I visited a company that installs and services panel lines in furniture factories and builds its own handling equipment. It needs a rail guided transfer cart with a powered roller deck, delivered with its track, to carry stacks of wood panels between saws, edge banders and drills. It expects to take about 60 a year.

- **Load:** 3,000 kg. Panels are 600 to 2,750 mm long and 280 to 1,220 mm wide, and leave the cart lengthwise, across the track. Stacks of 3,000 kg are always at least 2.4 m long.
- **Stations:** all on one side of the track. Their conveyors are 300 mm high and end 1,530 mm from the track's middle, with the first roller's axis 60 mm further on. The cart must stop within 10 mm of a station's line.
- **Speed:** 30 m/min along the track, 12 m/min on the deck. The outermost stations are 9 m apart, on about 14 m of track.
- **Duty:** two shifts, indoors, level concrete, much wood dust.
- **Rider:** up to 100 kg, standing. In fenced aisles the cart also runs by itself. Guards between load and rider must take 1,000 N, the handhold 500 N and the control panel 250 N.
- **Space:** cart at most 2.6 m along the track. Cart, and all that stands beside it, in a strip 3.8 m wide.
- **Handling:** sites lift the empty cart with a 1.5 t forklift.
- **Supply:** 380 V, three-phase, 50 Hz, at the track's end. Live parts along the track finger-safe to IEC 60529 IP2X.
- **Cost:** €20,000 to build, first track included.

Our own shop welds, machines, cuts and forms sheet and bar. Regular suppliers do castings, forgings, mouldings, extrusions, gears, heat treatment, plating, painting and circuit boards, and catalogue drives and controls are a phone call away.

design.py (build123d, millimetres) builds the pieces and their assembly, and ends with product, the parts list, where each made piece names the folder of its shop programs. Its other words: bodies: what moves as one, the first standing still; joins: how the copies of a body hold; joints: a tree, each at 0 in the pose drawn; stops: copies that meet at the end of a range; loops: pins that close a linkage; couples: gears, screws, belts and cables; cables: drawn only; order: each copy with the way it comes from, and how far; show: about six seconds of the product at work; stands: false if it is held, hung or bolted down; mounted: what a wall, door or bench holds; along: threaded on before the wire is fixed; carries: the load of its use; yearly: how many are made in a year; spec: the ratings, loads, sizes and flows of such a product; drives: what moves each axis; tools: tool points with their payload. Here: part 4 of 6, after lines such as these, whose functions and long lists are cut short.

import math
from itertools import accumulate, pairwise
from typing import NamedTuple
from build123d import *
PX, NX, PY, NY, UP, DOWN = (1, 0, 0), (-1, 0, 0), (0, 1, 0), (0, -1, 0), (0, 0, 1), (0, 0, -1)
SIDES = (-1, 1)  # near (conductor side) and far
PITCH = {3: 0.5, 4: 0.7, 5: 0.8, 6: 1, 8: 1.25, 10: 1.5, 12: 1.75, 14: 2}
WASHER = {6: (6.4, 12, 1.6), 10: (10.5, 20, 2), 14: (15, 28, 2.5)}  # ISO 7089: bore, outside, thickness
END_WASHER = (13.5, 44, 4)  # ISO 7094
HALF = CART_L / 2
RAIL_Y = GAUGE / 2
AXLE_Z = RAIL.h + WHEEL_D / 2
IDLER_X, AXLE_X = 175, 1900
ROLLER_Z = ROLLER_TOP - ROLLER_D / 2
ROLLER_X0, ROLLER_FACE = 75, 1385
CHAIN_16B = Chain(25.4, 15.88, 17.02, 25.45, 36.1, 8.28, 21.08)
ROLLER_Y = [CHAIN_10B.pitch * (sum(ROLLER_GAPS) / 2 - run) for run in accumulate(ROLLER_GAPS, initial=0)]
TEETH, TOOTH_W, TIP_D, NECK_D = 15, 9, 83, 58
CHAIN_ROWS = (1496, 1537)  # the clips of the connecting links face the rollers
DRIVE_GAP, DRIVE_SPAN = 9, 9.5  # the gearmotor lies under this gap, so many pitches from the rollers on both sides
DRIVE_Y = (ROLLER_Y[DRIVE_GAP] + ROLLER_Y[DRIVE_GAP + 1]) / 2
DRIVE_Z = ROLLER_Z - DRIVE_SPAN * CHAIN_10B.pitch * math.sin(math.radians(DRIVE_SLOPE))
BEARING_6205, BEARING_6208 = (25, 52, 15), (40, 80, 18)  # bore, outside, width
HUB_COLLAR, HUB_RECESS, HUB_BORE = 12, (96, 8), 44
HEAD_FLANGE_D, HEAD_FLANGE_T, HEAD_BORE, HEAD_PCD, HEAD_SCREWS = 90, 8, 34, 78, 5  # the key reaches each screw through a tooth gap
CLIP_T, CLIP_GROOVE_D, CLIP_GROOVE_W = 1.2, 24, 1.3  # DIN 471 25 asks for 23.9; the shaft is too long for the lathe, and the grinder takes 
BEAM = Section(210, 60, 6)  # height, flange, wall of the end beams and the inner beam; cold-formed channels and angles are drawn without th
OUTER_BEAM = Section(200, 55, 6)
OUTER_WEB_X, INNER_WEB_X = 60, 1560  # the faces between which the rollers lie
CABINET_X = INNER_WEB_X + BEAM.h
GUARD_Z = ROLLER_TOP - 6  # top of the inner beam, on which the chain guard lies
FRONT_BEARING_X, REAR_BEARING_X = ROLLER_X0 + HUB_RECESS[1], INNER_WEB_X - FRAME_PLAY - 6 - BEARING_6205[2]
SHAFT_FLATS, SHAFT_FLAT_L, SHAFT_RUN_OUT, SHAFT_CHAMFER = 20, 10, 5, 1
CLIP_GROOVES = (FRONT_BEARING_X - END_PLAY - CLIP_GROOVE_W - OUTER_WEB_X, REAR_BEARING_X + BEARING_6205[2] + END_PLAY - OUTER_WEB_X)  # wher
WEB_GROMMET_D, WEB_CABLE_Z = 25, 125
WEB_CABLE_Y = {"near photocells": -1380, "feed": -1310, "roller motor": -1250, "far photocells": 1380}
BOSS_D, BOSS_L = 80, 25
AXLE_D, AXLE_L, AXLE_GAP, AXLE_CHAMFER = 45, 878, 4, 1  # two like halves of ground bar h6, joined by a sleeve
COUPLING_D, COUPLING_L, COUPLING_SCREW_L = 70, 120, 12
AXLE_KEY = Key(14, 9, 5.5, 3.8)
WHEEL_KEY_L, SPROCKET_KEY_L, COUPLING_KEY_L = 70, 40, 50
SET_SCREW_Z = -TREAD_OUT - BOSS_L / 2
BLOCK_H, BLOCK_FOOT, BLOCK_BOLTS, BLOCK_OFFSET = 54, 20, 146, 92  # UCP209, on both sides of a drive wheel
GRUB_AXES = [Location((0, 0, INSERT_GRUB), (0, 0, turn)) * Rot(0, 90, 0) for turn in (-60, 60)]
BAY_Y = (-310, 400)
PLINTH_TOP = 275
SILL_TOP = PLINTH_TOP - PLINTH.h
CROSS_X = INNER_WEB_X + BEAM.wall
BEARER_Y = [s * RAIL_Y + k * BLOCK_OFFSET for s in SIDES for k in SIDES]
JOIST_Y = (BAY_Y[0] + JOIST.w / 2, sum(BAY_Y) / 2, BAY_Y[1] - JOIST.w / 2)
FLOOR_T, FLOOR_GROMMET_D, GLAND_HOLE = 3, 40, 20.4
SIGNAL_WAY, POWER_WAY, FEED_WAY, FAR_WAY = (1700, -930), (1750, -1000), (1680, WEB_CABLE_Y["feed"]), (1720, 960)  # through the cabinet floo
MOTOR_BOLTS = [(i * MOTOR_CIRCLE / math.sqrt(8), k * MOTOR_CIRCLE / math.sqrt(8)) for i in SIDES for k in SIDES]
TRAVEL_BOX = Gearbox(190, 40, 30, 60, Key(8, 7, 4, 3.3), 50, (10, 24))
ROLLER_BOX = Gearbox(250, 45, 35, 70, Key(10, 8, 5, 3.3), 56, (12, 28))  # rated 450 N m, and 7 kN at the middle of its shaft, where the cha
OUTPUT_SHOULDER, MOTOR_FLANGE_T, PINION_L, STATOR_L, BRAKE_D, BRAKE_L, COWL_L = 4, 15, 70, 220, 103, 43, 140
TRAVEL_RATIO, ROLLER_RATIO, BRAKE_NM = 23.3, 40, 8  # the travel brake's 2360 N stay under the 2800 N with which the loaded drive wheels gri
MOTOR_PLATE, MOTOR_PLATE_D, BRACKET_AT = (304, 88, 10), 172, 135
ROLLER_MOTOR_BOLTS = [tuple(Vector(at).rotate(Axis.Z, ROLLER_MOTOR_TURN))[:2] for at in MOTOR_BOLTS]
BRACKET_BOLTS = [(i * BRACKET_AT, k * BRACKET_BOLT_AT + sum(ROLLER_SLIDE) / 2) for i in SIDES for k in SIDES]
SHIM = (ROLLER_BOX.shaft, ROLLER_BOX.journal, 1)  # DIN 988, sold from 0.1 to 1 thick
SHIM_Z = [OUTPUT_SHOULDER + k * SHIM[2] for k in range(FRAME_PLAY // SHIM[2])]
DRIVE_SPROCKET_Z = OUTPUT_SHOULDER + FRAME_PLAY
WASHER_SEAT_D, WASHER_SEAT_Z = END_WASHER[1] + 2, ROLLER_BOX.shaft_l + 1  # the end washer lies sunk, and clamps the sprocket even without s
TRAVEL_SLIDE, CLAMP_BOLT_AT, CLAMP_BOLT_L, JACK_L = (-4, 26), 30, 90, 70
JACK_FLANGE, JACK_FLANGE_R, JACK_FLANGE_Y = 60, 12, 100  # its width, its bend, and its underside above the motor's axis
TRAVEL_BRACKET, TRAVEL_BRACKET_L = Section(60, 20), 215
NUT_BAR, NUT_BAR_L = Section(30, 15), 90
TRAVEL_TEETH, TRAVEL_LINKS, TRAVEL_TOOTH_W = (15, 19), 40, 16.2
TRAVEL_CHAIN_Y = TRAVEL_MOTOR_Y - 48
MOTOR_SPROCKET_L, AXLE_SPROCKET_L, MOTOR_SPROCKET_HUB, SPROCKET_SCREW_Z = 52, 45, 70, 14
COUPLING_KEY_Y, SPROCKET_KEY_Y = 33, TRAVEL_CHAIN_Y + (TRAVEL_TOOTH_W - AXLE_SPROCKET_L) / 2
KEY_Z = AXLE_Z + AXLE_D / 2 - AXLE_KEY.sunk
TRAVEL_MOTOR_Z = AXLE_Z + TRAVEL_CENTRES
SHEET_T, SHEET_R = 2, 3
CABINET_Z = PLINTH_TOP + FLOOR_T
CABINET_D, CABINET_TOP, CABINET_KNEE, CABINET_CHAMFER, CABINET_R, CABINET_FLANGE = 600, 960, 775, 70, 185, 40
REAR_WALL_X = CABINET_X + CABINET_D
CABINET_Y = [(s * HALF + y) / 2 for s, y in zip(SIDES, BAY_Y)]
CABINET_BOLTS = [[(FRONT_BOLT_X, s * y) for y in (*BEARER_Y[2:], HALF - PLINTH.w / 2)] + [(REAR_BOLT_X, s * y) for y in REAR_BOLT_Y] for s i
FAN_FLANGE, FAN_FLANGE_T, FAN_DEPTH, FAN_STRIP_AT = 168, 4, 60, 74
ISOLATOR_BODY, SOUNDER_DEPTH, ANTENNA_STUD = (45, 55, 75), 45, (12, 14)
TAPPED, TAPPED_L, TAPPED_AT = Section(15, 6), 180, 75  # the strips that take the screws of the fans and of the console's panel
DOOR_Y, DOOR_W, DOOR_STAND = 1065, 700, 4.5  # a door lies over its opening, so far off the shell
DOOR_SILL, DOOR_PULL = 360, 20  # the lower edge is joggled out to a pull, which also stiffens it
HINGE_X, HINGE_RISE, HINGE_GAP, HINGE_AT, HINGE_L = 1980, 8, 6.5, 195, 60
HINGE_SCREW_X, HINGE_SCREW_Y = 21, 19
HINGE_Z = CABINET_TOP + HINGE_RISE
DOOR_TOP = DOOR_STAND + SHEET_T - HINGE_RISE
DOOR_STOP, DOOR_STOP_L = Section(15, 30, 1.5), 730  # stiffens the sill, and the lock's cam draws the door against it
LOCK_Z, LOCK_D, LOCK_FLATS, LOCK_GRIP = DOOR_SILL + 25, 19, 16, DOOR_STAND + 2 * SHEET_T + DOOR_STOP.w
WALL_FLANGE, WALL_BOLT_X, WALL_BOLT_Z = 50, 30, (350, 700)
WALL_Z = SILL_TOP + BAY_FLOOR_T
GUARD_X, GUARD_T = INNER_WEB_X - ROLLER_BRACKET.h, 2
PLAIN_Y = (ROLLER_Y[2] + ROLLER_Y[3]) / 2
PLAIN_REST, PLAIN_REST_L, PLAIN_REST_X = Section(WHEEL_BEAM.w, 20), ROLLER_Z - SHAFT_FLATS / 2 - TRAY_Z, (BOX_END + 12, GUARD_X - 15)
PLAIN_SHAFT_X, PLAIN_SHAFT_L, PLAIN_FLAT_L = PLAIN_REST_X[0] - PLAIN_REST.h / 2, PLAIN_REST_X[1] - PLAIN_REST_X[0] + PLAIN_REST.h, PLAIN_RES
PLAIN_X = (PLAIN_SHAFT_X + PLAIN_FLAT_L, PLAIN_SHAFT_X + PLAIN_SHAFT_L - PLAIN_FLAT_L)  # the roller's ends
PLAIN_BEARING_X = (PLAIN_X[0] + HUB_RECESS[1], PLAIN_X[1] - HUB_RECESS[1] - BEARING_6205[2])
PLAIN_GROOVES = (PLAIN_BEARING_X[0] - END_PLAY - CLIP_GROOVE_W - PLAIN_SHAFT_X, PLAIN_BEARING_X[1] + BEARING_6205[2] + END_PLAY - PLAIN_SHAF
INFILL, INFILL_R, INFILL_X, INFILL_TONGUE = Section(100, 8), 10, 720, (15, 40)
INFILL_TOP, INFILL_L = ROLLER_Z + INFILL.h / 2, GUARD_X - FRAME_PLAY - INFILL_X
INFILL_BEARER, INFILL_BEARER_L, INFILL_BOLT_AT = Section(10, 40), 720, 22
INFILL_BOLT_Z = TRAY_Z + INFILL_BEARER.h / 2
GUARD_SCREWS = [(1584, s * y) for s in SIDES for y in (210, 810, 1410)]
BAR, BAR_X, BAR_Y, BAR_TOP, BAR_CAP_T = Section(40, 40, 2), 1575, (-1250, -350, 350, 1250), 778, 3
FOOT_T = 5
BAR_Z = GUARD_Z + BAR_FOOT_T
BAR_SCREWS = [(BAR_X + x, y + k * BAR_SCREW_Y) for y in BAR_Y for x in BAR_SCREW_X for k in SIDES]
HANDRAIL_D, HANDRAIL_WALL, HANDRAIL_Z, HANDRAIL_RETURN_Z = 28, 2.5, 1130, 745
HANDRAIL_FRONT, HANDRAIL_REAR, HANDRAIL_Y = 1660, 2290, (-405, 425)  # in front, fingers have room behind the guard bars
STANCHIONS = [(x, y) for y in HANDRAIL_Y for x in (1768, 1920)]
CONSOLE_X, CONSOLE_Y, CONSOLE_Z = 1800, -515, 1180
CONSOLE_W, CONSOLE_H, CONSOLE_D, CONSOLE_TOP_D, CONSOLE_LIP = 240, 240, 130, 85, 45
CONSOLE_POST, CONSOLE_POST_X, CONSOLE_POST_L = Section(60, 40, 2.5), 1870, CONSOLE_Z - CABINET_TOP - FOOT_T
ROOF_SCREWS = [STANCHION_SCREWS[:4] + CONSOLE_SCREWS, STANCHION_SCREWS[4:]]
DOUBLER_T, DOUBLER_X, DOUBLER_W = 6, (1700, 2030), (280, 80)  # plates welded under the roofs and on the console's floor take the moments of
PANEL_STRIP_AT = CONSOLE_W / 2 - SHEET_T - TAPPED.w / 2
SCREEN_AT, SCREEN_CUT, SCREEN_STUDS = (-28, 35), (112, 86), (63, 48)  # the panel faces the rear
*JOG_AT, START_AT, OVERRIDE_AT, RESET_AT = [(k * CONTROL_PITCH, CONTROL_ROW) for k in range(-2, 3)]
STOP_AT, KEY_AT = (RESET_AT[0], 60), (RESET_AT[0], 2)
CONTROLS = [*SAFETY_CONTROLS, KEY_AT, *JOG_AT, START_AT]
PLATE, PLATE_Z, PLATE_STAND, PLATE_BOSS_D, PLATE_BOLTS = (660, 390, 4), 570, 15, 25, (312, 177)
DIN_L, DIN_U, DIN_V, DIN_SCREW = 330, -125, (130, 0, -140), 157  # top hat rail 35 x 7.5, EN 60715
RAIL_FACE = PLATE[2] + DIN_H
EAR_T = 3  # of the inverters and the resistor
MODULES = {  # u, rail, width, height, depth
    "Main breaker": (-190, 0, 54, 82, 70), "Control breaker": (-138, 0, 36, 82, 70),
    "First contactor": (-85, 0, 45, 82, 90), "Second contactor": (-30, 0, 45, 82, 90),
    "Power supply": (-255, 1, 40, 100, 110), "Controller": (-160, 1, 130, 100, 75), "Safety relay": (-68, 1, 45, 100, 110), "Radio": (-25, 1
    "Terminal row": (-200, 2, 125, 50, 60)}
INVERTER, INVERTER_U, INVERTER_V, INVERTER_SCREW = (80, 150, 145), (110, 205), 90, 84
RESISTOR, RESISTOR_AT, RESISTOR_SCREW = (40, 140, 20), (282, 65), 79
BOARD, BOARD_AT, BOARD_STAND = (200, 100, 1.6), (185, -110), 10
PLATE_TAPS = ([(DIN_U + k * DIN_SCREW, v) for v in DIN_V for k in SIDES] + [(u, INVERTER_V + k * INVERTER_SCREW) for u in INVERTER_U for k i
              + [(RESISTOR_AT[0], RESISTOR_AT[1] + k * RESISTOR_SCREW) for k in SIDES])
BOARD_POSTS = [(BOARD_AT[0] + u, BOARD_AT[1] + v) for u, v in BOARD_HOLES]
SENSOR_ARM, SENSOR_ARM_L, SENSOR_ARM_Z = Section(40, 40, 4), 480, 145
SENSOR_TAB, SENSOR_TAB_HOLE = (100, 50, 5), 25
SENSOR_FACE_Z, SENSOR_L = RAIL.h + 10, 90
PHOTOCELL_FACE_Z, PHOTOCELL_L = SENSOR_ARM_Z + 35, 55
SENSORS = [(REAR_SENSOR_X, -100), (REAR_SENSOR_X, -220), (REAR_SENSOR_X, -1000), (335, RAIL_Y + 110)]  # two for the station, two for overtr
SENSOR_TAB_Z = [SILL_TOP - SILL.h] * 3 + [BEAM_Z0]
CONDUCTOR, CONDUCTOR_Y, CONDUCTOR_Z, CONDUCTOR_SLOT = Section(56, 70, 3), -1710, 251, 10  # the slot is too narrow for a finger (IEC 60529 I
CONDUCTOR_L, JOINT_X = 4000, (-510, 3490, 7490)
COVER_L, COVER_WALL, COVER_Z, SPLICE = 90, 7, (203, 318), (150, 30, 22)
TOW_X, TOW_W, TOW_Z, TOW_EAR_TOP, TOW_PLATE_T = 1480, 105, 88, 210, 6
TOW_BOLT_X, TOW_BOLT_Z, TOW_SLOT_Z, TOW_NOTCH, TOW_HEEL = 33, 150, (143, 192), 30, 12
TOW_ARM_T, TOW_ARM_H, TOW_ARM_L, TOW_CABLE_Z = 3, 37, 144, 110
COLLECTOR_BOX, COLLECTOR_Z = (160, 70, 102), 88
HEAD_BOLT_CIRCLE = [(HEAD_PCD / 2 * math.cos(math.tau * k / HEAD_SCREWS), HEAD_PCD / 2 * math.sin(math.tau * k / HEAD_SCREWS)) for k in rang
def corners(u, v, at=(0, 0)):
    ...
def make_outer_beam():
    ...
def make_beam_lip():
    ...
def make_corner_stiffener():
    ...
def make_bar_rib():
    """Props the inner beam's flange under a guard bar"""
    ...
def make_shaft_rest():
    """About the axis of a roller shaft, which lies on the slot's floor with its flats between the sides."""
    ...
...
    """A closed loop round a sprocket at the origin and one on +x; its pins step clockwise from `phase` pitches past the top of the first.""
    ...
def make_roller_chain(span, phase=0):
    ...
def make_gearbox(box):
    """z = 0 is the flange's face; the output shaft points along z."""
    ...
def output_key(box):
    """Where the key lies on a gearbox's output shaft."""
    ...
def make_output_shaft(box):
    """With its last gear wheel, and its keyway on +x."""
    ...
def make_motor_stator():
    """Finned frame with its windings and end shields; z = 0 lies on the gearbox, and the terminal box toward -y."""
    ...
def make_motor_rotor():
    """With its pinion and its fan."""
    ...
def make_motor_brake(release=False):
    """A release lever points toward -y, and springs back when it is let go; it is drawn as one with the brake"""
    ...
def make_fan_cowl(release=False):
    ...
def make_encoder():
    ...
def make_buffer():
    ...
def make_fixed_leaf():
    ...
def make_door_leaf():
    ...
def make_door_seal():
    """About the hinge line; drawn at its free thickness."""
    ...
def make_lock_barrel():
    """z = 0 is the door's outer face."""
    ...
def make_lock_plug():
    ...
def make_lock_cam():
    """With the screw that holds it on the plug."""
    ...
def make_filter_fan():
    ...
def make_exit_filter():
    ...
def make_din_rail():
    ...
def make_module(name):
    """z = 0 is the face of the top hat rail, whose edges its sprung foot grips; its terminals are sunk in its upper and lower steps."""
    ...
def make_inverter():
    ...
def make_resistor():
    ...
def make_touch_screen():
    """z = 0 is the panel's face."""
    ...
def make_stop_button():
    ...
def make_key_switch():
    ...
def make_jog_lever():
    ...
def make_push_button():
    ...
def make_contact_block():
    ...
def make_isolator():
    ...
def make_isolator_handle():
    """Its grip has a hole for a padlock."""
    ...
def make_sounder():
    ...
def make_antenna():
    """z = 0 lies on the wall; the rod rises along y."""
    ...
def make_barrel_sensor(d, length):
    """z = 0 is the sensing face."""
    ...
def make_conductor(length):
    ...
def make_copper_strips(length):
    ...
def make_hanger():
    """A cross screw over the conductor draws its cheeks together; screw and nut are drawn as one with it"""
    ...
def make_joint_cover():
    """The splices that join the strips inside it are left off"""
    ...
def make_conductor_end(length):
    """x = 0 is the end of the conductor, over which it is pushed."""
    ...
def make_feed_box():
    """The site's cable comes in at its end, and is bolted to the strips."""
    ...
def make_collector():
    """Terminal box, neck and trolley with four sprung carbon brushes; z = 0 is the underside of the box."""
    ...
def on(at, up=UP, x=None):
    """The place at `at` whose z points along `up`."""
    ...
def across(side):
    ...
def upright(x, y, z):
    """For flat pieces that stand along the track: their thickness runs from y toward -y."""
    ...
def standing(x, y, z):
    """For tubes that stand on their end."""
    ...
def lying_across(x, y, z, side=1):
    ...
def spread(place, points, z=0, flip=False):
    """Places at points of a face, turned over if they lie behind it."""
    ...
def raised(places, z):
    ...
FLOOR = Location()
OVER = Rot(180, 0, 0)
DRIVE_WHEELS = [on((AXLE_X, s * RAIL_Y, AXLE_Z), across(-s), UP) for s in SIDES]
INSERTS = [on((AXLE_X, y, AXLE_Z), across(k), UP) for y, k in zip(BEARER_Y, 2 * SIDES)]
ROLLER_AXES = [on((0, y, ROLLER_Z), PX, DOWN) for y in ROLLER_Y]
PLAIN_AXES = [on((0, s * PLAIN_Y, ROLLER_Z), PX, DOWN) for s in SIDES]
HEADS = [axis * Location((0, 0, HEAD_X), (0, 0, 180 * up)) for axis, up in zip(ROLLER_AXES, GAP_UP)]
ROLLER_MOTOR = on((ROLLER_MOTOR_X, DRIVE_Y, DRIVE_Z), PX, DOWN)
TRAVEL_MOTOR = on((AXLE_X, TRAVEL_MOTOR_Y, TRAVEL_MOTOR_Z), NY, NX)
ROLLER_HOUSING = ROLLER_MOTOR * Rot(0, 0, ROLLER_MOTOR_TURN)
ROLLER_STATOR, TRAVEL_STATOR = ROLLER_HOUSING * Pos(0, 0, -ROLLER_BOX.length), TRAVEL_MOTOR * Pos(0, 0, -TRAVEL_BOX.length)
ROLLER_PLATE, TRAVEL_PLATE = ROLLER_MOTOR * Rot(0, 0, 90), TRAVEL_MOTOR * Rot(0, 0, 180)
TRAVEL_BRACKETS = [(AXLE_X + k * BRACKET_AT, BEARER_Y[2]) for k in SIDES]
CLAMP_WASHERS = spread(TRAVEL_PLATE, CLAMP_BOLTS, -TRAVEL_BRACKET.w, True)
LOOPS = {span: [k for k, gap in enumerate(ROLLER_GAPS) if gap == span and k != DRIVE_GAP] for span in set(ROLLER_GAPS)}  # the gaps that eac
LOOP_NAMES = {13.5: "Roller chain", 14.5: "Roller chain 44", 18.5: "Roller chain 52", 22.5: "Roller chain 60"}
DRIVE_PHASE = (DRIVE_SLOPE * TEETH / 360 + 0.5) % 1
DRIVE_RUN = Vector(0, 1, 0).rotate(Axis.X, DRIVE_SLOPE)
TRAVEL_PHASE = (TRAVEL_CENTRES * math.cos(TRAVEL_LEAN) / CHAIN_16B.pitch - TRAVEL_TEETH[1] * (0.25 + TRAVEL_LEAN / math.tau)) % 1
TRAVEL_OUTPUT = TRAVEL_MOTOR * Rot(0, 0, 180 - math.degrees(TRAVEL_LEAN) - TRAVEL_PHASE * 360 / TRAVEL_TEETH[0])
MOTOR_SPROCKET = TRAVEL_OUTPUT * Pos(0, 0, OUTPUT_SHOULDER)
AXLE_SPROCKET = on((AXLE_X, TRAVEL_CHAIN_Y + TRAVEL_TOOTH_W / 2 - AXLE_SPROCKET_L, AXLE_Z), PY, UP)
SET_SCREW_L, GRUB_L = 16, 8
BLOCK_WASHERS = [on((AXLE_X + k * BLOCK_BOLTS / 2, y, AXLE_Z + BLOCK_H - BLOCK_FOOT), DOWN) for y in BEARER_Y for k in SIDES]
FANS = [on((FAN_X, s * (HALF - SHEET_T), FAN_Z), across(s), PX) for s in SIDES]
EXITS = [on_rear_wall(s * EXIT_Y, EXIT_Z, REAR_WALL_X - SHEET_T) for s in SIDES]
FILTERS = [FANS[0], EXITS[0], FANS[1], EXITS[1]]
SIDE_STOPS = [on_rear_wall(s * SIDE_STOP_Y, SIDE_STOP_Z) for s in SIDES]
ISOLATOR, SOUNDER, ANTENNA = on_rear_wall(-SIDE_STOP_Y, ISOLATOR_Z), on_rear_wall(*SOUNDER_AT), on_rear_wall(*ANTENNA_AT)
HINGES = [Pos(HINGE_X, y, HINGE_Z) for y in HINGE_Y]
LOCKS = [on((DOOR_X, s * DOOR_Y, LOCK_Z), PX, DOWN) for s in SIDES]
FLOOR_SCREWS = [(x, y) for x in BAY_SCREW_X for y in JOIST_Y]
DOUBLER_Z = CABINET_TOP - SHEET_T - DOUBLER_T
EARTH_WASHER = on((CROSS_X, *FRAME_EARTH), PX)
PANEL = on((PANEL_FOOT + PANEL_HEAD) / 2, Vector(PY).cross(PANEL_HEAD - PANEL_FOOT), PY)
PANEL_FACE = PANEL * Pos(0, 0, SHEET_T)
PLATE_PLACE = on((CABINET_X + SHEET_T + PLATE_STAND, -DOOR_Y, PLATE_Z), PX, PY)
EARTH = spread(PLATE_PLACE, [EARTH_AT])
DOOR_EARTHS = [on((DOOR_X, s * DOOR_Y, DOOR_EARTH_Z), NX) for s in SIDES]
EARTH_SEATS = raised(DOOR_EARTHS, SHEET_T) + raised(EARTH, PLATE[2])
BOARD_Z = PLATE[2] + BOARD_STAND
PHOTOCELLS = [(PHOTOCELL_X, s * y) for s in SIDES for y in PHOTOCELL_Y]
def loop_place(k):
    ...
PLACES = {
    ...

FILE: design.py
    "Wheel key": [lying_across(AXLE_X, s * RAIL_Y, KEY_Z) for s in SIDES],
    "Sprocket key": [lying_across(AXLE_X, SPROCKET_KEY_Y, KEY_Z)],
    "Hub set screw, thread lock": [hub * on((0, bore / 2 + SET_SCREW_L, z), PY) for hub, bore, z in (
        *((wheel, AXLE_D, SET_SCREW_Z) for wheel in DRIVE_WHEELS), (AXLE_SPROCKET, AXLE_D, SPROCKET_SCREW_Z), (MOTOR_SPROCKET, TRAVEL_BOX.shaft, SPROCKET_SCREW_Z))],
    "Pillow block": [on((AXLE_X, y, AXLE_Z + BLOCK_H), DOWN, PX) for y in BEARER_Y],
    "Pillow block inner ring": INSERTS,
    "Grub screw": [insert * axis * Pos(0, 0, AXLE_D / 2 + GRUB_L) for insert in INSERTS for axis in GRUB_AXES],
    "Pillow block washer": BLOCK_WASHERS,
    "Pillow block bolt, thread lock": raised(BLOCK_WASHERS, WASHER[14][2]),
    "Axle sprocket": [AXLE_SPROCKET],
    "Motor sprocket": [MOTOR_SPROCKET],
    "Travel chain": [on((AXLE_X, TRAVEL_CHAIN_Y, TRAVEL_MOTOR_Z), NY, DOWN)],
    "Travel gearbox": [TRAVEL_MOTOR],
    **dict.fromkeys(("Travel motor stator", "Travel motor rotor", "Travel brake", "Travel fan cowl", "Travel encoder"), [TRAVEL_STATOR]),
    "Travel output shaft": [TRAVEL_OUTPUT],
    "Travel output key": [TRAVEL_OUTPUT * output_key(TRAVEL_BOX).location],
    "Motor plate": [ROLLER_PLATE],
    "Travel motor plate": [TRAVEL_PLATE],
    "Motor bolt, thread lock": spread(ROLLER_PLATE, ROLLER_MOTOR_BOLTS, MOTOR_PLATE[2]) + spread(TRAVEL_PLATE, MOTOR_BOLTS, MOTOR_PLATE[2]),
    "Bracket bolt, thread lock": spread(ROLLER_PLATE, BRACKET_BOLTS, flip=True),
    "Nut bar": [TRAVEL_PLATE * lying_across(k * BRACKET_AT, -NUT_BAR_L / 2, MOTOR_PLATE[2] + NUT_BAR.h / 2) for k in SIDES],
    "Clamp washer": CLAMP_WASHERS,
    "Clamp bolt, thread lock": raised(CLAMP_WASHERS, WASHER[10][2]),
    "Jack screw": spread(FLOOR, TRAVEL_BRACKETS, PLINTH_TOP + TRAVEL_BRACKET_L + JACK_L),
    "Jack lock nut": spread(FLOOR, TRAVEL_BRACKETS, TRAVEL_MOTOR_Z + JACK_FLANGE_Y + MOTOR_PLATE[2]),
    # rollers and their drive
    "Roller tube": raised(ROLLER_AXES, ROLLER_X0 + HUB_COLLAR),
    "Plain roller tube": raised(PLAIN_AXES, PLAIN_X[0] + HUB_COLLAR),
    "Roller hub": [axis * Pos(0, 0, ROLLER_X0) * OVER for axis in ROLLER_AXES] + [axis * end for axis in PLAIN_AXES for end in (Pos(0, 0, PLAIN_X[0]) * OVER, Pos(0, 0, PLAIN_X[1]))],
    **dict.fromkeys(("Drive hub", "Sprocket head"), HEADS),
    "Head screw, thread lock": [place for head in HEADS for place in spread(head, HEAD_BOLT_CIRCLE, HEAD_FLANGE_T)],
    **dict.fromkeys(("Roller bearing outer ring", "Roller bearing inner ring"),
                    raised(ROLLER_AXES, FRONT_BEARING_X) + [axis * Pos(0, 0, x) for axis in PLAIN_AXES for x in PLAIN_BEARING_X]),
    **dict.fromkeys(("Head bearing outer ring", "Head bearing inner ring"), raised(ROLLER_AXES, REAR_BEARING_X)),
    "Roller shaft": raised(ROLLER_AXES, OUTER_WEB_X),
    "Plain roller shaft": raised(PLAIN_AXES, PLAIN_SHAFT_X),
    "Shaft circlip": [axis * Pos(0, 0, start + z + (CLIP_GROOVE_W - CLIP_T) / 2) for axes, start, grooves in (
        (ROLLER_AXES, OUTER_WEB_X, CLIP_GROOVES), (PLAIN_AXES, PLAIN_SHAFT_X, PLAIN_GROOVES)) for axis in axes for z in grooves],
    "Shaft screw, thread lock": [on((OUTER_WEB_X - OUTER_BEAM.wall, y, ROLLER_Z), NX) for y in ROLLER_Y],
    "Plain shaft screw, thread lock": spread(FLOOR, [(x, s * PLAIN_Y) for s in SIDES for x in PLAIN_REST_X], ROLLER_Z + SHAFT_FLATS / 2),
    **{name: [loop_place(k) for k in LOOPS[span]] for span, name in LOOP_NAMES.items()},
    "Drive chain": [on((x, DRIVE_Y, DRIVE_Z), (k, 0, 0), (0, k * DRIVE_RUN.Y, DRIVE_RUN.Z)) for x, k in zip(CHAIN_ROWS, (1, -1))],
    "Conveying gearbox": [ROLLER_HOUSING],
    **dict.fromkeys(("Conveying motor stator", "Conveying motor rotor", "Conveying brake", "Conveying fan cowl"), [ROLLER_STATOR]),
    "Conveying output shaft": [ROLLER_MOTOR],
    "Conveying output key": [ROLLER_MOTOR * output_key(ROLLER_BOX).location],
    "Shim ring": [ROLLER_MOTOR * Pos(0, 0, z) for z in SHIM_Z],
    "Drive sprocket": raised([ROLLER_MOTOR], DRIVE_SPROCKET_Z),
    "End washer": raised([ROLLER_MOTOR], DRIVE_SPROCKET_Z + WASHER_SEAT_Z),
    "End bolt, thread lock": raised([ROLLER_MOTOR], DRIVE_SPROCKET_Z + WASHER_SEAT_Z + END_WASHER[2]),
    "Motor cover": [Pos(INFILL_X, DRIVE_Y, INFILL_TOP)],
    "Cover bolt, thread lock": [on((INFILL_X, DRIVE_Y + k * INFILL_BOLT_AT, INFILL_BOLT_Z), NX) for k in SIDES],
    # floors, cabinets and guards
    "Near floor": [Pos(CABINET_X, CABINET_Y[0], PLINTH_TOP)],
    "Far floor": [Pos(CABINET_X, CABINET_Y[1], PLINTH_TOP)],
    "Bay floor": [Pos(CABINET_X, JOIST_Y[1], SILL_TOP)],
    "Joist rivet nut": spread(FLOOR, FLOOR_SCREWS, SILL_TOP),
    "Floor screw, thread lock": spread(FLOOR, FLOOR_SCREWS, WALL_Z),
    "Cabinet rivet nut": spread(FLOOR, CABINET_BOLTS[0] + CABINET_BOLTS[1], PLINTH_TOP),
    "Near shell": [Pos(CABINET_X, CABINET_Y[0], CABINET_Z)],
    "Far shell": [Pos(CABINET_X, CABINET_Y[1], CABINET_Z)],
    "Outer wall": [upright(CABINET_X, y, CABINET_Z) for y in (SHEET_T - HALF, HALF)],
    "Inner wall": [upright(CABINET_X, y, CABINET_Z) for y in (BAY_Y[0], BAY_Y[1] + SHEET_T)],
    "Door stop": [lying_across(REAR_WALL_X - SHEET_T - DOOR_STOP.w / 2, s * DOOR_Y - DOOR_STOP_L / 2, DOOR_SILL - DOOR_STOP.h / 2) for s in SIDES],
    "Cabinet bolt, thread lock": spread(FLOOR, CABINET_BOLTS[0] + CABINET_BOLTS[1], CABINET_Z + SHEET_T),
    "Near doubler": [Pos(CABINET_X, CABINET_Y[0], DOUBLER_Z)],
    "Far doubler": [Pos(CABINET_X, CABINET_Y[1], DOUBLER_Z)],
    "Wall clinch nut": [on((CABINET_X + WALL_BOLT_X, y + s * SHEET_T, z), across(s)) for s, y in zip(SIDES, BAY_Y) for z in WALL_BOLT_Z],
    "Filter fan": FANS,
    "Exit filter": EXITS,
    "Tapped strip": [face * on((k * at, -TAPPED_L / 2, -TAPPED.h / 2), UP, PY) for face, at in (*((wall, FAN_STRIP_AT) for wall in FILTERS), (PANEL, PANEL_STRIP_AT)) for k in SIDES],
    "Fan screw": [place for wall in FILTERS for place in spread(wall, corners(FAN_STRIP_AT, TAPPED_AT), -TAPPED.h - FAN_FLANGE_T, True)],
    **dict.fromkeys(("Door", "Door seal"), [Pos(HINGE_X, s * DOOR_Y, HINGE_Z) for s in SIDES]),
    **dict.fromkeys(("Fixed hinge leaf", "Door hinge leaf"), HINGES),
    "Hinge screw, thread lock": [place for hinge in HINGES for place in spread(hinge, [(-HINGE_SCREW_X, k * HINGE_SCREW_Y) for k in SIDES], -HINGE_RISE - SHEET_T, True)],
    "Door screw, thread lock": [place for hinge in HINGES for place in spread(hinge, [(HINGE_SCREW_X, k * HINGE_SCREW_Y) for k in SIDES], DOOR_TOP)],
    **dict.fromkeys(("Lock barrel", "Lock plug", "Lock cam"), LOCKS),
    "Lock nut": [lock * Pos(0, 0, -SHEET_T) * OVER for lock in LOCKS],
    "Low wall": [Pos(CABINET_X, JOIST_Y[1], WALL_Z)],
    "Wall screw, thread lock": [on((CABINET_X + WALL_BOLT_X, y - s * SHEET_T, z), across(-s)) for s, y in zip(SIDES, BAY_Y) for z in WALL_BOLT_Z],
    "Chain guard": [Pos(GUARD_X, 0, GUARD_Z)],
    "Guard screw, thread lock": spread(FLOOR, GUARD_SCREWS, GUARD_Z + GUARD_T),
    "Bar foot": [Pos(BAR_X, y, GUARD_Z) for y in BAR_Y],
    "Guard bar": [standing(BAR_X, y, BAR_Z) for y in BAR_Y],
    "Bar cap": [Pos(BAR_X, y, BAR_TOP - BAR_CAP_T) for y in BAR_Y],
    "Bar screw, thread lock": spread(FLOOR, BAR_SCREWS, BAR_Z),
    # handrail and console
    "Handrail": [Pos(HANDRAIL_FRONT, 0, HANDRAIL_Z)],
    "Stanchion": [standing(x, y, CABINET_TOP + FOOT_T) for x, y in STANCHIONS],
    "Stanchion foot": spread(FLOOR, STANCHIONS, CABINET_TOP),
    "Foot screw, thread lock": spread(FLOOR, ROOF_SCREWS[0] + ROOF_SCREWS[1], CABINET_TOP + FOOT_T),
    "Console foot": [Pos(CONSOLE_POST_X, CONSOLE_Y, CABINET_TOP)],
    "Console post": [standing(CONSOLE_POST_X, CONSOLE_Y, CABINET_TOP + FOOT_T)],
    "Console body": [Pos(CONSOLE_X, CONSOLE_Y, CONSOLE_Z)],
    "Console doubler": [Pos(CONSOLE_X, CONSOLE_Y, CONSOLE_Z + SHEET_T)],
    "Console side": [upright(CONSOLE_X, CONSOLE_Y + y, CONSOLE_Z) for y in (SHEET_T - CONSOLE_W / 2, CONSOLE_W / 2)],
    "Console panel": [PANEL],
    "Panel screw": spread(PANEL_FACE, corners(PANEL_STRIP_AT, TAPPED_AT)),
    "Touch screen": spread(PANEL_FACE, [SCREEN_AT]),
    "Screen nut": spread(PANEL, corners(*SCREEN_STUDS, SCREEN_AT), flip=True),
    "Emergency stop button": spread(PANEL_FACE, [STOP_AT]) + SIDE_STOPS,
    "Key switch": spread(PANEL_FACE, [KEY_AT]),
    "Override key switch": spread(PANEL_FACE, [OVERRIDE_AT]),
    "Jog lever": spread(PANEL_FACE, JOG_AT),
    "Push button": spread(PANEL_FACE, [START_AT]),
    "Reset button": spread(PANEL_FACE, [RESET_AT]),
    "Contact block": spread(PANEL_FACE, CONTROLS) + SIDE_STOPS,
    # electrics
    **dict.fromkeys(("Isolator", "Isolator handle"), [ISOLATOR]),
    "Sounder": [SOUNDER],
    "Sounder nut": [SOUNDER * Pos(0, 0, -SHEET_T) * OVER],
    "Antenna": [ANTENNA],
    "Antenna nut": [ANTENNA * Pos(0, 0, -SHEET_T) * OVER],
    "Plate boss": spread(PLATE_PLACE, corners(*PLATE_BOLTS), -PLATE_STAND),
    "Electrical plate": [PLATE_PLACE],
    "Plate bolt, thread lock": spread(PLATE_PLACE, corners(*PLATE_BOLTS), PLATE[2]),
    "Earth stud": DOOR_EARTHS + EARTH,
    "Earth washer": [*EARTH_SEATS, EARTH_WASHER],
    "Earth screw": raised([EARTH_WASHER], WASHER[6][2]),
    "Earth nut": raised(EARTH_SEATS, WASHER[6][2]),
    "Top hat rail": spread(PLATE_PLACE, [(DIN_U, v) for v in DIN_V], PLATE[2]),
    "Plate screw": spread(PLATE_PLACE, PLATE_TAPS[:2 * len(DIN_V)], PLATE[2] + 1) + spread(PLATE_PLACE, PLATE_TAPS[2 * len(DIN_V):], PLATE[2] + EAR_T),
    **{name: spread(PLATE_PLACE, [(u, DIN_V[rail])], RAIL_FACE) for name, (u, rail, *_) in MODULES.items()},
    "Inverter": spread(PLATE_PLACE, [(u, INVERTER_V) for u in INVERTER_U], PLATE[2]),
    "Braking resistor": spread(PLATE_PLACE, [RESISTOR_AT], PLATE[2]),
    "Board standoff": spread(PLATE_PLACE, BOARD_POSTS, PLATE[2]),
    "Interface board": spread(PLATE_PLACE, [BOARD_AT], BOARD_Z),
    "Board screw": spread(PLATE_PLACE, BOARD_POSTS, BOARD_Z + BOARD[2]),
    "Floor grommet": spread(FLOOR, [SIGNAL_WAY, POWER_WAY, FAR_WAY], PLINTH_TOP),
    "Web grommet": [*(on((CROSS_X, y, WEB_CABLE_Z), NX) for y in WEB_CABLE_Y.values()), on((TOW_X, -HALF, TOW_CABLE_Z), PY)],
    "Console grommet": [on((CONSOLE_POST_X, CONSOLE_Y, z), way) for z, way in ((DOUBLER_Z + DOUBLER_T, DOWN), (CONSOLE_Z + SHEET_T, UP))],
    "Cable gland": spread(FLOOR, [FEED_WAY], PLINTH_TOP, True),
    "Gland nut": spread(FLOOR, [FEED_WAY], CABINET_Z),
    "Photocell": spread(FLOOR, PHOTOCELLS, PHOTOCELL_FACE_Z),
    "Upper photocell nut": spread(FLOOR, PHOTOCELLS, SENSOR_ARM_Z + SENSOR_ARM.wall),
    "Lower photocell nut": spread(FLOOR, PHOTOCELLS, SENSOR_ARM_Z, True),
    "Station sensor": spread(FLOOR, SENSORS[:2], SENSOR_FACE_Z, True),
    "Inductive sensor": spread(FLOOR, SENSORS[2:], SENSOR_FACE_Z, True),
    "Upper sensor nut": [Pos(x, y, z) for (x, y), z in zip(SENSORS, SENSOR_TAB_Z)],
    "Lower sensor nut": [on((x, y, z - SENSOR_TAB[2]), DOWN) for (x, y), z in zip(SENSORS, SENSOR_TAB_Z)],
    "Tow plate": [upright(TOW_X, -HALF, TOW_Z)],
    "Tow arm": [Pos(TOW_X, -HALF - TOW_PLATE_T, TOW_Z)],
    "Tow fork": [Pos(TOW_X, -HALF - TOW_PLATE_T - TOW_ARM_L, TOW_Z + TOW_ARM_H)],
    "Tow bolt, thread lock": [on((TOW_X + k * TOW_BOLT_X, -HALF - TOW_PLATE_T, TOW_BOLT_Z), NY) for k in SIDES],
    "Tow nut": [on((TOW_X + k * TOW_BOLT_X, BEAM.wall - HALF, TOW_BOLT_Z), PY) for k in SIDES],
    "Collector": [Pos(TOW_X, CONDUCTOR_Y, COLLECTOR_Z)],
}


def placed(name, piece):
    return [place * piece for place in PLACES[name]]


if __name__ == "__main__":
    stator, rotor, key_switch, sensor_m30 = make_motor_stator(), make_motor_rotor(), make_key_switch(), make_barrel_sensor(30, SENSOR_L)
    screw_m4, screw_m5, screw_m6 = make_button_screw(4, 8), make_button_screw(5, 6), make_button_screw(6, 12)
    bolt_m8, flange_m8, flange_m10 = make_hex_bolt(8, 16), make_flange_bolt(8), make_flange_bolt(10)
    outer_6205, inner_6205, push_button = make_outer_ring(BEARING_6205), make_inner_ring(BEARING_6205), make_push_button()
    nut_m8, nut_m18, nut_m30 = make_nut(8), ring_nut(18, 24, 4), ring_nut(30, 36, 5)
    assembly = Compound(children=[
        *placed("Rail", make_rail()),  # Rail
        *placed("End rail", make_end_rail()),  # End rail
        *placed("Flag", make_flag()),  # Flag
        *placed("End stop", make_end_stop()),  # End stop
        *placed("Stop rib", make_stop_rib()),  # Stop rib
        *placed("Buffer boss", make_buffer_boss()),  # Buffer boss
        *placed("Buffer", make_buffer()),  # Buffer
        *placed("Post foot", make_post_foot()),  # Post foot
        *placed("Post", make_post()),  # Post
        *placed("Post cap", make_post_cap()),  # Post cap
        *placed("Post arm", make_post_arm()),  # Post arm
        *placed("Hanger", make_hanger()),  # Hanger
        *placed("Lower hanger nut", nut_m8),  # Lower hanger nut
        *placed("Upper hanger nut", nut_m8),  # Upper hanger nut
        *placed("Conductor", make_conductor(CONDUCTOR_L)),  # Conductor
        *placed("Copper strips", make_copper_strips(CONDUCTOR_L)),  # Copper strips
        *placed("Short conductor", make_conductor(CONDUCTOR_L / 2)),  # Short conductor
        *placed("Short copper strips", make_copper_strips(CONDUCTOR_L / 2)),  # Short copper strips
        *placed("Joint cover", make_joint_cover()),  # Joint cover
        *placed("Conductor cap", make_conductor_end(COVER_WALL)),  # Conductor cap
        *placed("Feed box", make_feed_box()),  # Feed box
        *placed("Floor rest foot", make_floor_rest_foot()),  # Floor rest foot
        *placed("Floor rest", make_floor_rest()),  # Floor rest
        *placed("Outer beam", make_outer_beam()),  # Outer beam
        *placed("Beam lip", make_beam_lip()),  # Beam lip
        *placed("Corner stiffener", make_corner_stiffener()),  # Corner stiffener
        *placed("Shaft rest", make_shaft_rest()),  # Shaft rest
        *placed("Corner angle", make_corner_angle()),  # Corner angle
        *placed("Near end beam", make_near_end_beam()),  # Near end beam
        *placed("Far end beam", make_far_end_beam()),  # Far end beam
        *placed("Inner beam", make_inner_beam()),  # Inner beam
        *placed("Bar rib", make_bar_rib()),  # Bar rib
        *placed("Corner post", make_corner_post()),  # Corner post
        *placed("Wheel cheek", make_wheel_cheek()),  # Wheel cheek
        *placed("Wheel lid", make_wheel_lid()),  # Wheel lid
        *placed("Box tab", make_box_tab()),  # Box tab
        *placed("Wheel beam", make_wheel_beam()),  # Wheel beam
        *placed("Roller motor bracket", make_roller_motor_bracket()),  # Roller motor bracket
        *placed("Long guard tray", make_long_guard_tray()),  # Long guard tray
        *placed("Short guard tray", make_short_guard_tray()),  # Short guard tray
        *placed("Guard skirt", make_guard_skirt()),  # Guard skirt
        *placed("Cover bearer", make_cover_bearer()),  # Cover bearer
        *placed("Plain roller rest", make_plain_roller_rest()),  # Plain roller rest
        *placed("Sensor arm", make_sensor_arm()),  # Sensor arm
        *placed("Sensor tab", make_sensor_tab()),  # Sensor tab
        *placed("Side sill", make_side_sill()),  # Side sill
        *placed("Side plinth", make_side_plinth()),  # Side plinth
        *placed("Rear beam", make_rear_beam()),  # Rear beam
        *placed("Near plinth", make_near_plinth()),  # Near plinth
        *placed("Far plinth", make_far_plinth()),  # Far plinth
        *placed("End cap", make_end_cap()),  # End cap
        *placed("Bearer", make_bearer()),  # Bearer
        *placed("Gusset", make_gusset()),  # Gusset
        *placed("Bearing pad", make_bearing_pad()),  # Bearing pad
        *placed("Bay plate", make_bay_plate()),  # Bay plate
        *placed("Joist", make_joist()),  # Joist
        *placed("Cable duct", make_cable_duct()),  # Cable duct
        *placed("Travel motor bracket", make_travel_motor_bracket()),  # Travel motor bracket
        *placed("Idler wheel", make_idler_wheel()),  # Idler wheel
        *placed("Wheel pin", make_wheel_pin()),  # Wheel pin
        *placed("Wheel bearing outer ring", make_outer_ring(BEARING_6208)),  # Wheel bearing outer ring
        *placed("Wheel bearing inner ring", make_inner_ring(BEARING_6208)),  # Wheel bearing inner ring
        *placed("Circlip", make_circlip()),  # Circlip
        *placed("Pin spacer", make_pin_spacer()),  # Pin spacer
        *placed("Keeper", make_keeper()),  # Keeper
        *placed("Keeper screw, thread lock", bolt_m8),  # Keeper screw, thread lock
        *placed("Drive axle", make_drive_axle()),  # Drive axle
        *placed("Axle coupling", make_axle_coupling()),  # Axle coupling
        *placed("Coupling key", make_key(AXLE_KEY, COUPLING_KEY_L)),  # Coupling key
        *placed("Coupling screw, thread lock", make_set_screw(10, COUPLING_SCREW_L)),  # Coupling screw, thread lock
        *placed("Drive wheel", make_drive_wheel()),  # Drive wheel
        *placed("Inner wheel spacer", make_inner_wheel_spacer()),  # Inner wheel spacer
        *placed("Outer wheel spacer", make_outer_wheel_spacer()),  # Outer wheel spacer
        *placed("Wheel key", make_key(AXLE_KEY, WHEEL_KEY_L)),  # Wheel key
        *placed("Sprocket key", make_key(AXLE_KEY, SPROCKET_KEY_L)),  # Sprocket key
        *placed("Hub set screw, thread lock", make_set_screw(10, SET_SCREW_L)),  # Hub set screw, thread lock
        *placed("Pillow block", make_pillow_block()),  # Pillow block
        *placed("Pillow block inner ring", make_insert_ring()),  # Pillow block inner ring
        *placed("Grub screw", make_set_screw(8, GRUB_L)),  # Grub screw
        *placed("Pillow block washer", make_washer(WASHER[14])),  # Pillow block washer
        *placed("Pillow block bolt, thread lock", make_hex_bolt(14, 40)),  # Pillow block bolt, thread lock
        *placed("Axle sprocket", make_travel_sprocket(TRAVEL_TEETH[1], AXLE_D, AXLE_KEY, BOSS_D, AXLE_SPROCKET_L)),  # Axle sprocket
        *placed("Motor sprocket", make_travel_sprocket(TRAVEL_TEETH[0], TRAVEL_BOX.shaft, TRAVEL_BOX.key, MOTOR_SPROCKET_HUB, MOTOR_SPROCKET_L)),  # Motor sprocket
        *placed("Travel chain", make_chain(CHAIN_16B, TRAVEL_TEETH, TRAVEL_LINKS, TRAVEL_PHASE)),  # Travel chain
        *placed("Travel gearbox", make_gearbox(TRAVEL_BOX)),  # Travel gearbox
        *placed("Travel output shaft", make_output_shaft(TRAVEL_BOX)),  # Travel output shaft
        *placed("Travel output key", make_key(TRAVEL_BOX.key, TRAVEL_BOX.key_l)),  # Travel output key
        *placed("Travel motor stator", stator),  # Travel motor stator
        *placed("Travel motor rotor", rotor),  # Travel motor rotor
        *placed("Travel brake", make_motor_brake(release=True)),  # Travel brake
        *placed("Travel fan cowl", make_fan_cowl(release=True)),  # Travel fan cowl
        *placed("Conveying gearbox", make_gearbox(ROLLER_BOX)),  # Conveying gearbox
        *placed("Conveying output shaft", make_output_shaft(ROLLER_BOX)),  # Conveying output shaft
        *placed("Conveying output key", make_key(ROLLER_BOX.key, ROLLER_BOX.key_l)),  # Conveying output key
        *placed("Conveying motor stator", stator),  # Conveying motor stator
        *placed("Conveying motor rotor", rotor),  # Conveying motor rotor

        *placed("Conveying brake", make_motor_brake()),  # Conveying brake
        *placed("Conveying fan cowl", make_fan_cowl()),  # Conveying fan cowl
        *placed("Travel encoder", make_encoder()),  # Travel encoder
        *placed("Motor plate", make_motor_plate()),  # Motor plate
        *placed("Travel motor plate", make_travel_motor_plate()),  # Travel motor plate
        *placed("Motor bolt, thread lock", flange_m8),  # Motor bolt, thread lock
        *placed("Bracket bolt, thread lock", flange_m10),  # Bracket bolt, thread lock
        *placed("Nut bar", make_nut_bar()),  # Nut bar
        *placed("Clamp washer", make_washer(WASHER[10])),  # Clamp washer
        *placed("Clamp bolt, thread lock", make_hex_bolt(10, CLAMP_BOLT_L)),  # Clamp bolt, thread lock
        *placed("Jack screw", make_hex_bolt(12, JACK_L)),  # Jack screw
        *placed("Jack lock nut", make_nut(12)),  # Jack lock nut
        *placed("Roller tube", make_roller_tube()),  # Roller tube
        *placed("Plain roller tube", make_plain_roller_tube()),  # Plain roller tube
        *placed("Roller hub", make_roller_hub()),  # Roller hub
        *placed("Drive hub", make_drive_hub()),  # Drive hub
        *placed("Sprocket head", make_sprocket_head()),  # Sprocket head
        *placed("Head screw, thread lock", make_cap_screw(6, 16)),  # Head screw, thread lock
        *placed("Roller bearing outer ring", outer_6205),  # Roller bearing outer ring
        *placed("Roller bearing inner ring", inner_6205),  # Roller bearing inner ring
        *placed("Head bearing outer ring", outer_6205),  # Head bearing outer ring
        *placed("Head bearing inner ring", inner_6205),  # Head bearing inner ring
        *placed("Roller shaft", make_roller_shaft()),  # Roller shaft
        *placed("Plain roller shaft", make_plain_roller_shaft()),  # Plain roller shaft
        *placed("Shaft circlip", make_shaft_circlip()),  # Shaft circlip
        *placed("Shaft screw, thread lock", make_cap_screw(12, 25)),  # Shaft screw, thread lock
        *placed("Plain shaft screw, thread lock", make_button_screw(8, 35)),  # Plain shaft screw, thread lock
        *placed("Roller chain", make_roller_chain(13.5)),  # Roller chain
        *placed("Roller chain 44", make_roller_chain(14.5)),  # Roller chain 44
        *placed("Roller chain 52", make_roller_chain(18.5)),  # Roller chain 52
        *placed("Roller chain 60", make_roller_chain(22.5)),  # Roller chain 60
        *placed("Drive chain", make_roller_chain(DRIVE_SPAN, DRIVE_PHASE)),  # Drive chain
        *placed("Shim ring", make_washer(SHIM)),  # Shim ring
        *placed("Drive sprocket", make_drive_sprocket()),  # Drive sprocket
        *placed("End washer", make_washer(END_WASHER)),  # End washer
        *placed("End bolt, thread lock", make_hex_bolt(12, 30)),  # End bolt, thread lock
        *placed("Motor cover", make_motor_cover()),  # Motor cover
        *placed("Cover bolt, thread lock", flange_m8),  # Cover bolt, thread lock
        *placed("Near floor", make_near_floor()),  # Near floor
        *placed("Far floor", make_far_floor()),  # Far floor
        *placed("Bay floor", make_bay_floor()),  # Bay floor
        *placed("Joist rivet nut", make_rivet_nut(6)),  # Joist rivet nut
        *placed("Floor screw, thread lock", make_button_screw(6, 20)),  # Floor screw, thread lock
        *placed("Cabinet rivet nut", make_rivet_nut(8)),  # Cabinet rivet nut
        *placed("Near shell", make_near_shell()),  # Near shell
        *placed("Far shell", make_far_shell()),  # Far shell
        *placed("Outer wall", make_outer_wall()),  # Outer wall
        *placed("Inner wall", make_inner_wall()),  # Inner wall
        *placed("Door stop", make_door_stop()),  # Door stop
        *placed("Cabinet bolt, thread lock", flange_m8),  # Cabinet bolt, thread lock
        *placed("Near doubler", make_near_doubler()),  # Near doubler
        *placed("Far doubler", make_far_doubler()),  # Far doubler
        *placed("Wall clinch nut", make_clinch_nut()),  # Wall clinch nut
        *placed("Filter fan", make_filter_fan()),  # Filter fan
        *placed("Exit filter", make_exit_filter()),  # Exit filter
        *placed("Tapped strip", make_tapped_strip()),  # Tapped strip
        *placed("Fan screw", screw_m4),  # Fan screw
        *placed("Door", make_door()),  # Door
        *placed("Door seal", make_door_seal()),  # Door seal
        *placed("Fixed hinge leaf", make_fixed_leaf()),  # Fixed hinge leaf
        *placed("Door hinge leaf", make_door_leaf()),  # Door hinge leaf
        *placed("Hinge screw, thread lock", screw_m5),  # Hinge screw, thread lock
        *placed("Door screw, thread lock", screw_m5),  # Door screw, thread lock
        *placed("Lock barrel", make_lock_barrel()),  # Lock barrel
        *placed("Lock plug", make_lock_plug()),  # Lock plug
        *placed("Lock cam", make_lock_cam()),  # Lock cam
        *placed("Lock nut", ring_nut(LOCK_D, 22, 3)),  # Lock nut
        *placed("Low wall", make_low_wall()),  # Low wall
        *placed("Wall screw, thread lock", screw_m6),  # Wall screw, thread lock
        *placed("Chain guard", make_chain_guard()),  # Chain guard
        *placed("Guard screw, thread lock", screw_m6),  # Guard screw, thread lock
        *placed("Bar foot", make_bar_foot()),  # Bar foot
        *placed("Guard bar", make_guard_bar()),  # Guard bar
        *placed("Bar cap", make_bar_cap()),  # Bar cap
        *placed("Bar screw, thread lock", make_button_screw(8, 16)),  # Bar screw, thread lock
        *placed("Handrail", make_handrail()),  # Handrail
        *placed("Stanchion", make_stanchion()),  # Stanchion
        *placed("Stanchion foot", make_stanchion_foot()),  # Stanchion foot
        *placed("Foot screw, thread lock", make_button_screw(6, 16)),  # Foot screw, thread lock
        *placed("Console foot", make_console_foot()),  # Console foot
        *placed("Console post", make_console_post()),  # Console post
        *placed("Console body", make_console_body()),  # Console body
        *placed("Console doubler", make_console_doubler()),  # Console doubler
        *placed("Console side", make_console_side()),  # Console side
        *placed("Console panel", make_console_panel()),  # Console panel
        *placed("Panel screw", screw_m4),  # Panel screw
        *placed("Touch screen", make_touch_screen()),  # Touch screen
        *placed("Screen nut", make_nut(4)),  # Screen nut
        *placed("Emergency stop button", make_stop_button()),  # Emergency stop button
        *placed("Key switch", key_switch),  # Key switch
        *placed("Override key switch", key_switch),  # Override key switch
        *placed("Jog lever", make_jog_lever()),  # Jog lever
        *placed("Push button", push_button),  # Push button
        *placed("Reset button", push_button),  # Reset button
        *placed("Contact block", make_contact_block()),  # Contact block
        *placed("Isolator", make_isolator()),  # Isolator
        *placed("Isolator handle", make_isolator_handle()),  # Isolator handle
        *placed("Sounder", make_sounder()),  # Sounder
        *placed("Sounder nut", ring_nut(22, 27, 6)),  # Sounder nut
        *placed("Antenna", make_antenna()),  # Antenna
        *placed("Antenna nut", ring_nut(ANTENNA_STUD[0], 17, 4)),  # Antenna nut
        *placed("Plate boss", make_plate_boss()),  # Plate boss
        *placed("Electrical plate", make_electrical_plate()),  # Electrical plate
        *placed("Plate bolt, thread lock", bolt_m8),  # Plate bolt, thread lock
        *placed("Earth stud", make_earth_stud()),  # Earth stud
        *placed("Earth washer", make_washer(WASHER[6])),  # Earth washer
        *placed("Earth nut", make_nut(6)),  # Earth nut
        *placed("Earth screw", make_hex_bolt(6, 8)),  # Earth screw
        *placed("Top hat rail", make_din_rail()),  # Top hat rail
        *placed("Plate screw", screw_m4),  # Plate screw
        *placed("Main breaker", make_module("Main breaker")),  # Main breaker
        *placed("Control breaker", make_module("Control breaker")),  # Control breaker
        *placed("First contactor", make_module("First contactor")),  # First contactor
        *placed("Second contactor", make_module("Second contactor")),  # Second contactor
        *placed("Power supply", make_module("Power supply")),  # Power supply
        *placed("Controller", make_module("Controller")),  # Controller
        *placed("Safety relay", make_module("Safety relay")),  # Safety relay
        *placed("Radio", make_module("Radio")),  # Radio
        *placed("Terminal row", make_module("Terminal row")),  # Terminal row
        *placed("Inverter", make_inverter()),  # Inverter
        *placed("Braking resistor", make_resistor()),  # Braking resistor
        *placed("Board standoff", make_board_standoff()),  # Board standoff
        *placed("Interface board", make_interface_board()),  # Interface board
        *placed("Board screw", make_button_screw(3, 6)),  # Board screw
        *placed("Floor grommet", make_grommet(FLOOR_GROMMET_D, FLOOR_T)),  # Floor grommet
        *placed("Web grommet", make_grommet(WEB_GROMMET_D, BEAM.wall)),  # Web grommet
        *placed("Console grommet", make_grommet(WEB_GROMMET_D, DOUBLER_T)),  # Console grommet
        *placed("Cable gland", make_gland()),  # Cable gland
        *placed("Gland nut", ring_nut(20, 26, 6)),  # Gland nut
        *placed("Photocell", make_barrel_sensor(18, PHOTOCELL_L)),  # Photocell
        *placed("Upper photocell nut", nut_m18),  # Upper photocell nut
        *placed("Lower photocell nut", nut_m18),  # Lower photocell nut
        *placed("Station sensor", sensor_m30),  # Station sensor
        *placed("Inductive sensor", sensor_m30),  # Inductive sensor
        *placed("Upper sensor nut", nut_m30),  # Upper sensor nut
        *placed("Lower sensor nut", nut_m30),  # Lower sensor nut
        *placed("Tow plate", make_tow_plate()),  # Tow plate
        *placed("Tow arm", make_tow_arm()),  # Tow arm
        *placed("Tow fork", make_tow_fork()),  # Tow fork
        *placed("Tow bolt, thread lock", flange_m10),  # Tow bolt, thread lock
        *placed("Tow nut", make_nut(10)),  # Tow nut
        *placed("Collector", make_collector()),  # Collector
    ])


# ======== The product

def each(*names):
    return [f"{name}-{k + 1}" for name in names for k in range(len(PLACES[name]))]


def share(name, k, among):
    """The copies of a piece that belong to the k-th of so many like assemblies."""
    count = len(PLACES[name]) // among
    return each(name)[k * count:(k + 1) * count]


def plain(name, k):
    """The two copies that belong to an undriven roller; these come last, in pairs."""
    return each(name)[-4:][2 * k:2 * k + 2]


def earthing(k):
    """The stud, washer and nut of the near door, the far door or the electrical plate."""
    return [f"Earth {name}-{k + 1}" for name in ("stud", "washer", "nut")]


def joined(kind, first, second):
    """Joins each of the first copies to its share of the second."""
    return [[copy, second[k * len(second) // len(first)], kind] for k, copy in enumerate(first)]


def made(finish, material, *names):
    return {name: {"folder": name.lower().replace(" ", "_"), "material": material, "finish": finish} for name in names}


def standard(size, *names, finish="zinc steel"):
    return {name: {"bought": size, "finish": finish} for name in names}


def bought(what, material, finish, grams, *threads, **more):
    return {"bought": what, "material": material, "finish": finish, "grams": grams, **({"threads": list(threads)} if threads else {}), **more}


def thread(male, d, start, end, at=(0, 0), pitch=None):
    """A thread along z of its piece."""
    return {"male": male, "d": d, "pitch": pitch or PITCH[d], "from": [*at, start], "to": [*at, end]}


def radial_thread(d, axis, start, end):
    return {"male": False, "d": d, "pitch": PITCH[d], "from": list((axis * Pos(0, 0, start)).position), "to": list((axis * Pos(0, 0, end)).position)}


def parallel_key(size, length, grams):
    return bought(f"parallel key DIN6885 A {size.w} x {size.h} x {length}", C45, "steel", grams)


def gearmotor(name, what, box, housing_grams, shaft_grams):
    flange, end, (tap, deep) = [thread(False, 8, 0, -MOTOR_FLANGE_T, at) for at in MOTOR_BOLTS], OUTPUT_SHOULDER + box.shaft_l, box.tap
    return {f"{name} gearbox": bought(what, "cast iron", MOTOR_PAINT, housing_grams, *flange),
            f"{name} output shaft": bought(what, CRMO, "steel", shaft_grams, thread(False, tap, end, end - deep)),
            f"{name} motor stator": bought(what, "aluminium A380", MOTOR_PAINT, 11500), f"{name} motor rotor": bought(what, C45, "steel", 5500),
            f"{name} brake": bought(what, C45, "zinc steel", 1600), f"{name} fan cowl": bought(what, DC01, MOTOR_PAINT, 700)}


def roller_chain(span):
    links = round(2 * span) + TEETH
    return bought(f"roller chain 10B-2, duplex, loop of {links} links with connecting link", "steel", "grey steel", 29 * links)


def module(what, grams, finish="light grey plastic"):
    return bought(what + ", with spring clip for a 35 mm top hat rail", "PA6 V0", finish, grams)


GREY, MOTOR_PAINT = "#d9dadc paint", "#46525e paint"
S235, S355, DC01, DX51D, C45, CRMO, AL5052 = "mild steel S235", "steel S355", "steel DC01", "galvanised steel DX51D", "steel C45", "alloy steel 42CrMo4", "aluminium 5052-H32"
TRAVEL_GEARMOTOR = f"helical gearbox {TRAVEL_RATIO}:1, flange FT130, with brake motor 380 V 1.5 kW 1420 rpm IP55, 24 V spring brake {BRAKE_NM} N m with hand release, encoder"
ROLLER_GEARMOTOR = f"helical gearbox {ROLLER_RATIO}:1, 450 N m, flange FT130, with brake motor 380 V 1.5 kW 1420 rpm IP55, 24 V spring brake {BRAKE_NM} N m"
PILLOW_BLOCK = "pillow block bearing UCP209 with grub screws, for a 45 mm shaft"
HINGE, LOCK = "torque hinge 60 mm with tapped leaves, 6 N m, 190 degrees", f"cam lock 19 x {LOCK_GRIP}, cam 35, keyed alike"  # two hinges hold a door's 9 N m; wide open, it lies past centre
MAIN_SWITCH = "main switch for a 22 mm hole, 3 poles and earth terminal, 400 V 25 A, with a handle that takes a padlock"
FLASHER, WHIP = "flashing sounder for a 22 mm hole, 24 V 1 W, 90 dB", "antenna 2.4 GHz with bulkhead foot, nut and coaxial lead"
ROLLER_BEARING = "ball bearing 6205-2RS, 25 x 52 x 15"
CONDUCTOR_RAIL = "enclosed conductor line, 4 poles, 40 A, IP23, {} m"
CHASSIS = ("Outer beam", "Beam lip", "Corner stiffener", "Corner angle", "Near end beam", "Far end beam", "Inner beam", "Corner post", "Wheel cheek", "Wheel lid", "Box tab",
           "Wheel beam", "Roller motor bracket", "Sensor arm", "Sensor tab", "Side sill", "Side plinth", "Rear beam", "Near plinth", "Far plinth", "End cap", "Bearer",
           "Gusset", "Bearing pad", "Bay plate", "Joist", "Cable duct", "Travel motor bracket", "Shaft rest", "Bar rib", "Guard skirt", "Long guard tray", "Short guard tray", "Cover bearer",
           "Plain roller rest")
PIECES = {
    **made(GREY, S235, *CHASSIS, "Near floor", "Far floor", "Bay floor", "Chain guard", "Bar foot", "Guard bar", "Bar cap", "Door stop", "Handrail", "Stanchion", "Stanchion foot",
           "Console foot", "Console post", "Console doubler", "Near doubler", "Far doubler", "Tapped strip", "Plate boss",
           "Tow plate", "Tow arm", "Tow fork", "Post foot", "Post", "Post cap", "Post arm", "End stop", "Stop rib", "Buffer boss", "Floor rest foot", "Floor rest"),
    **made(GREY, DC01, "Near shell", "Far shell", "Outer wall", "Inner wall", "Low wall", "Console body", "Console side", "Console panel"),
    **made(GREY, AL5052, "Door"),
    **made("steel", S355, "Rail", "End rail"),  # a front wheel presses 465 MPa over a countersunk hole
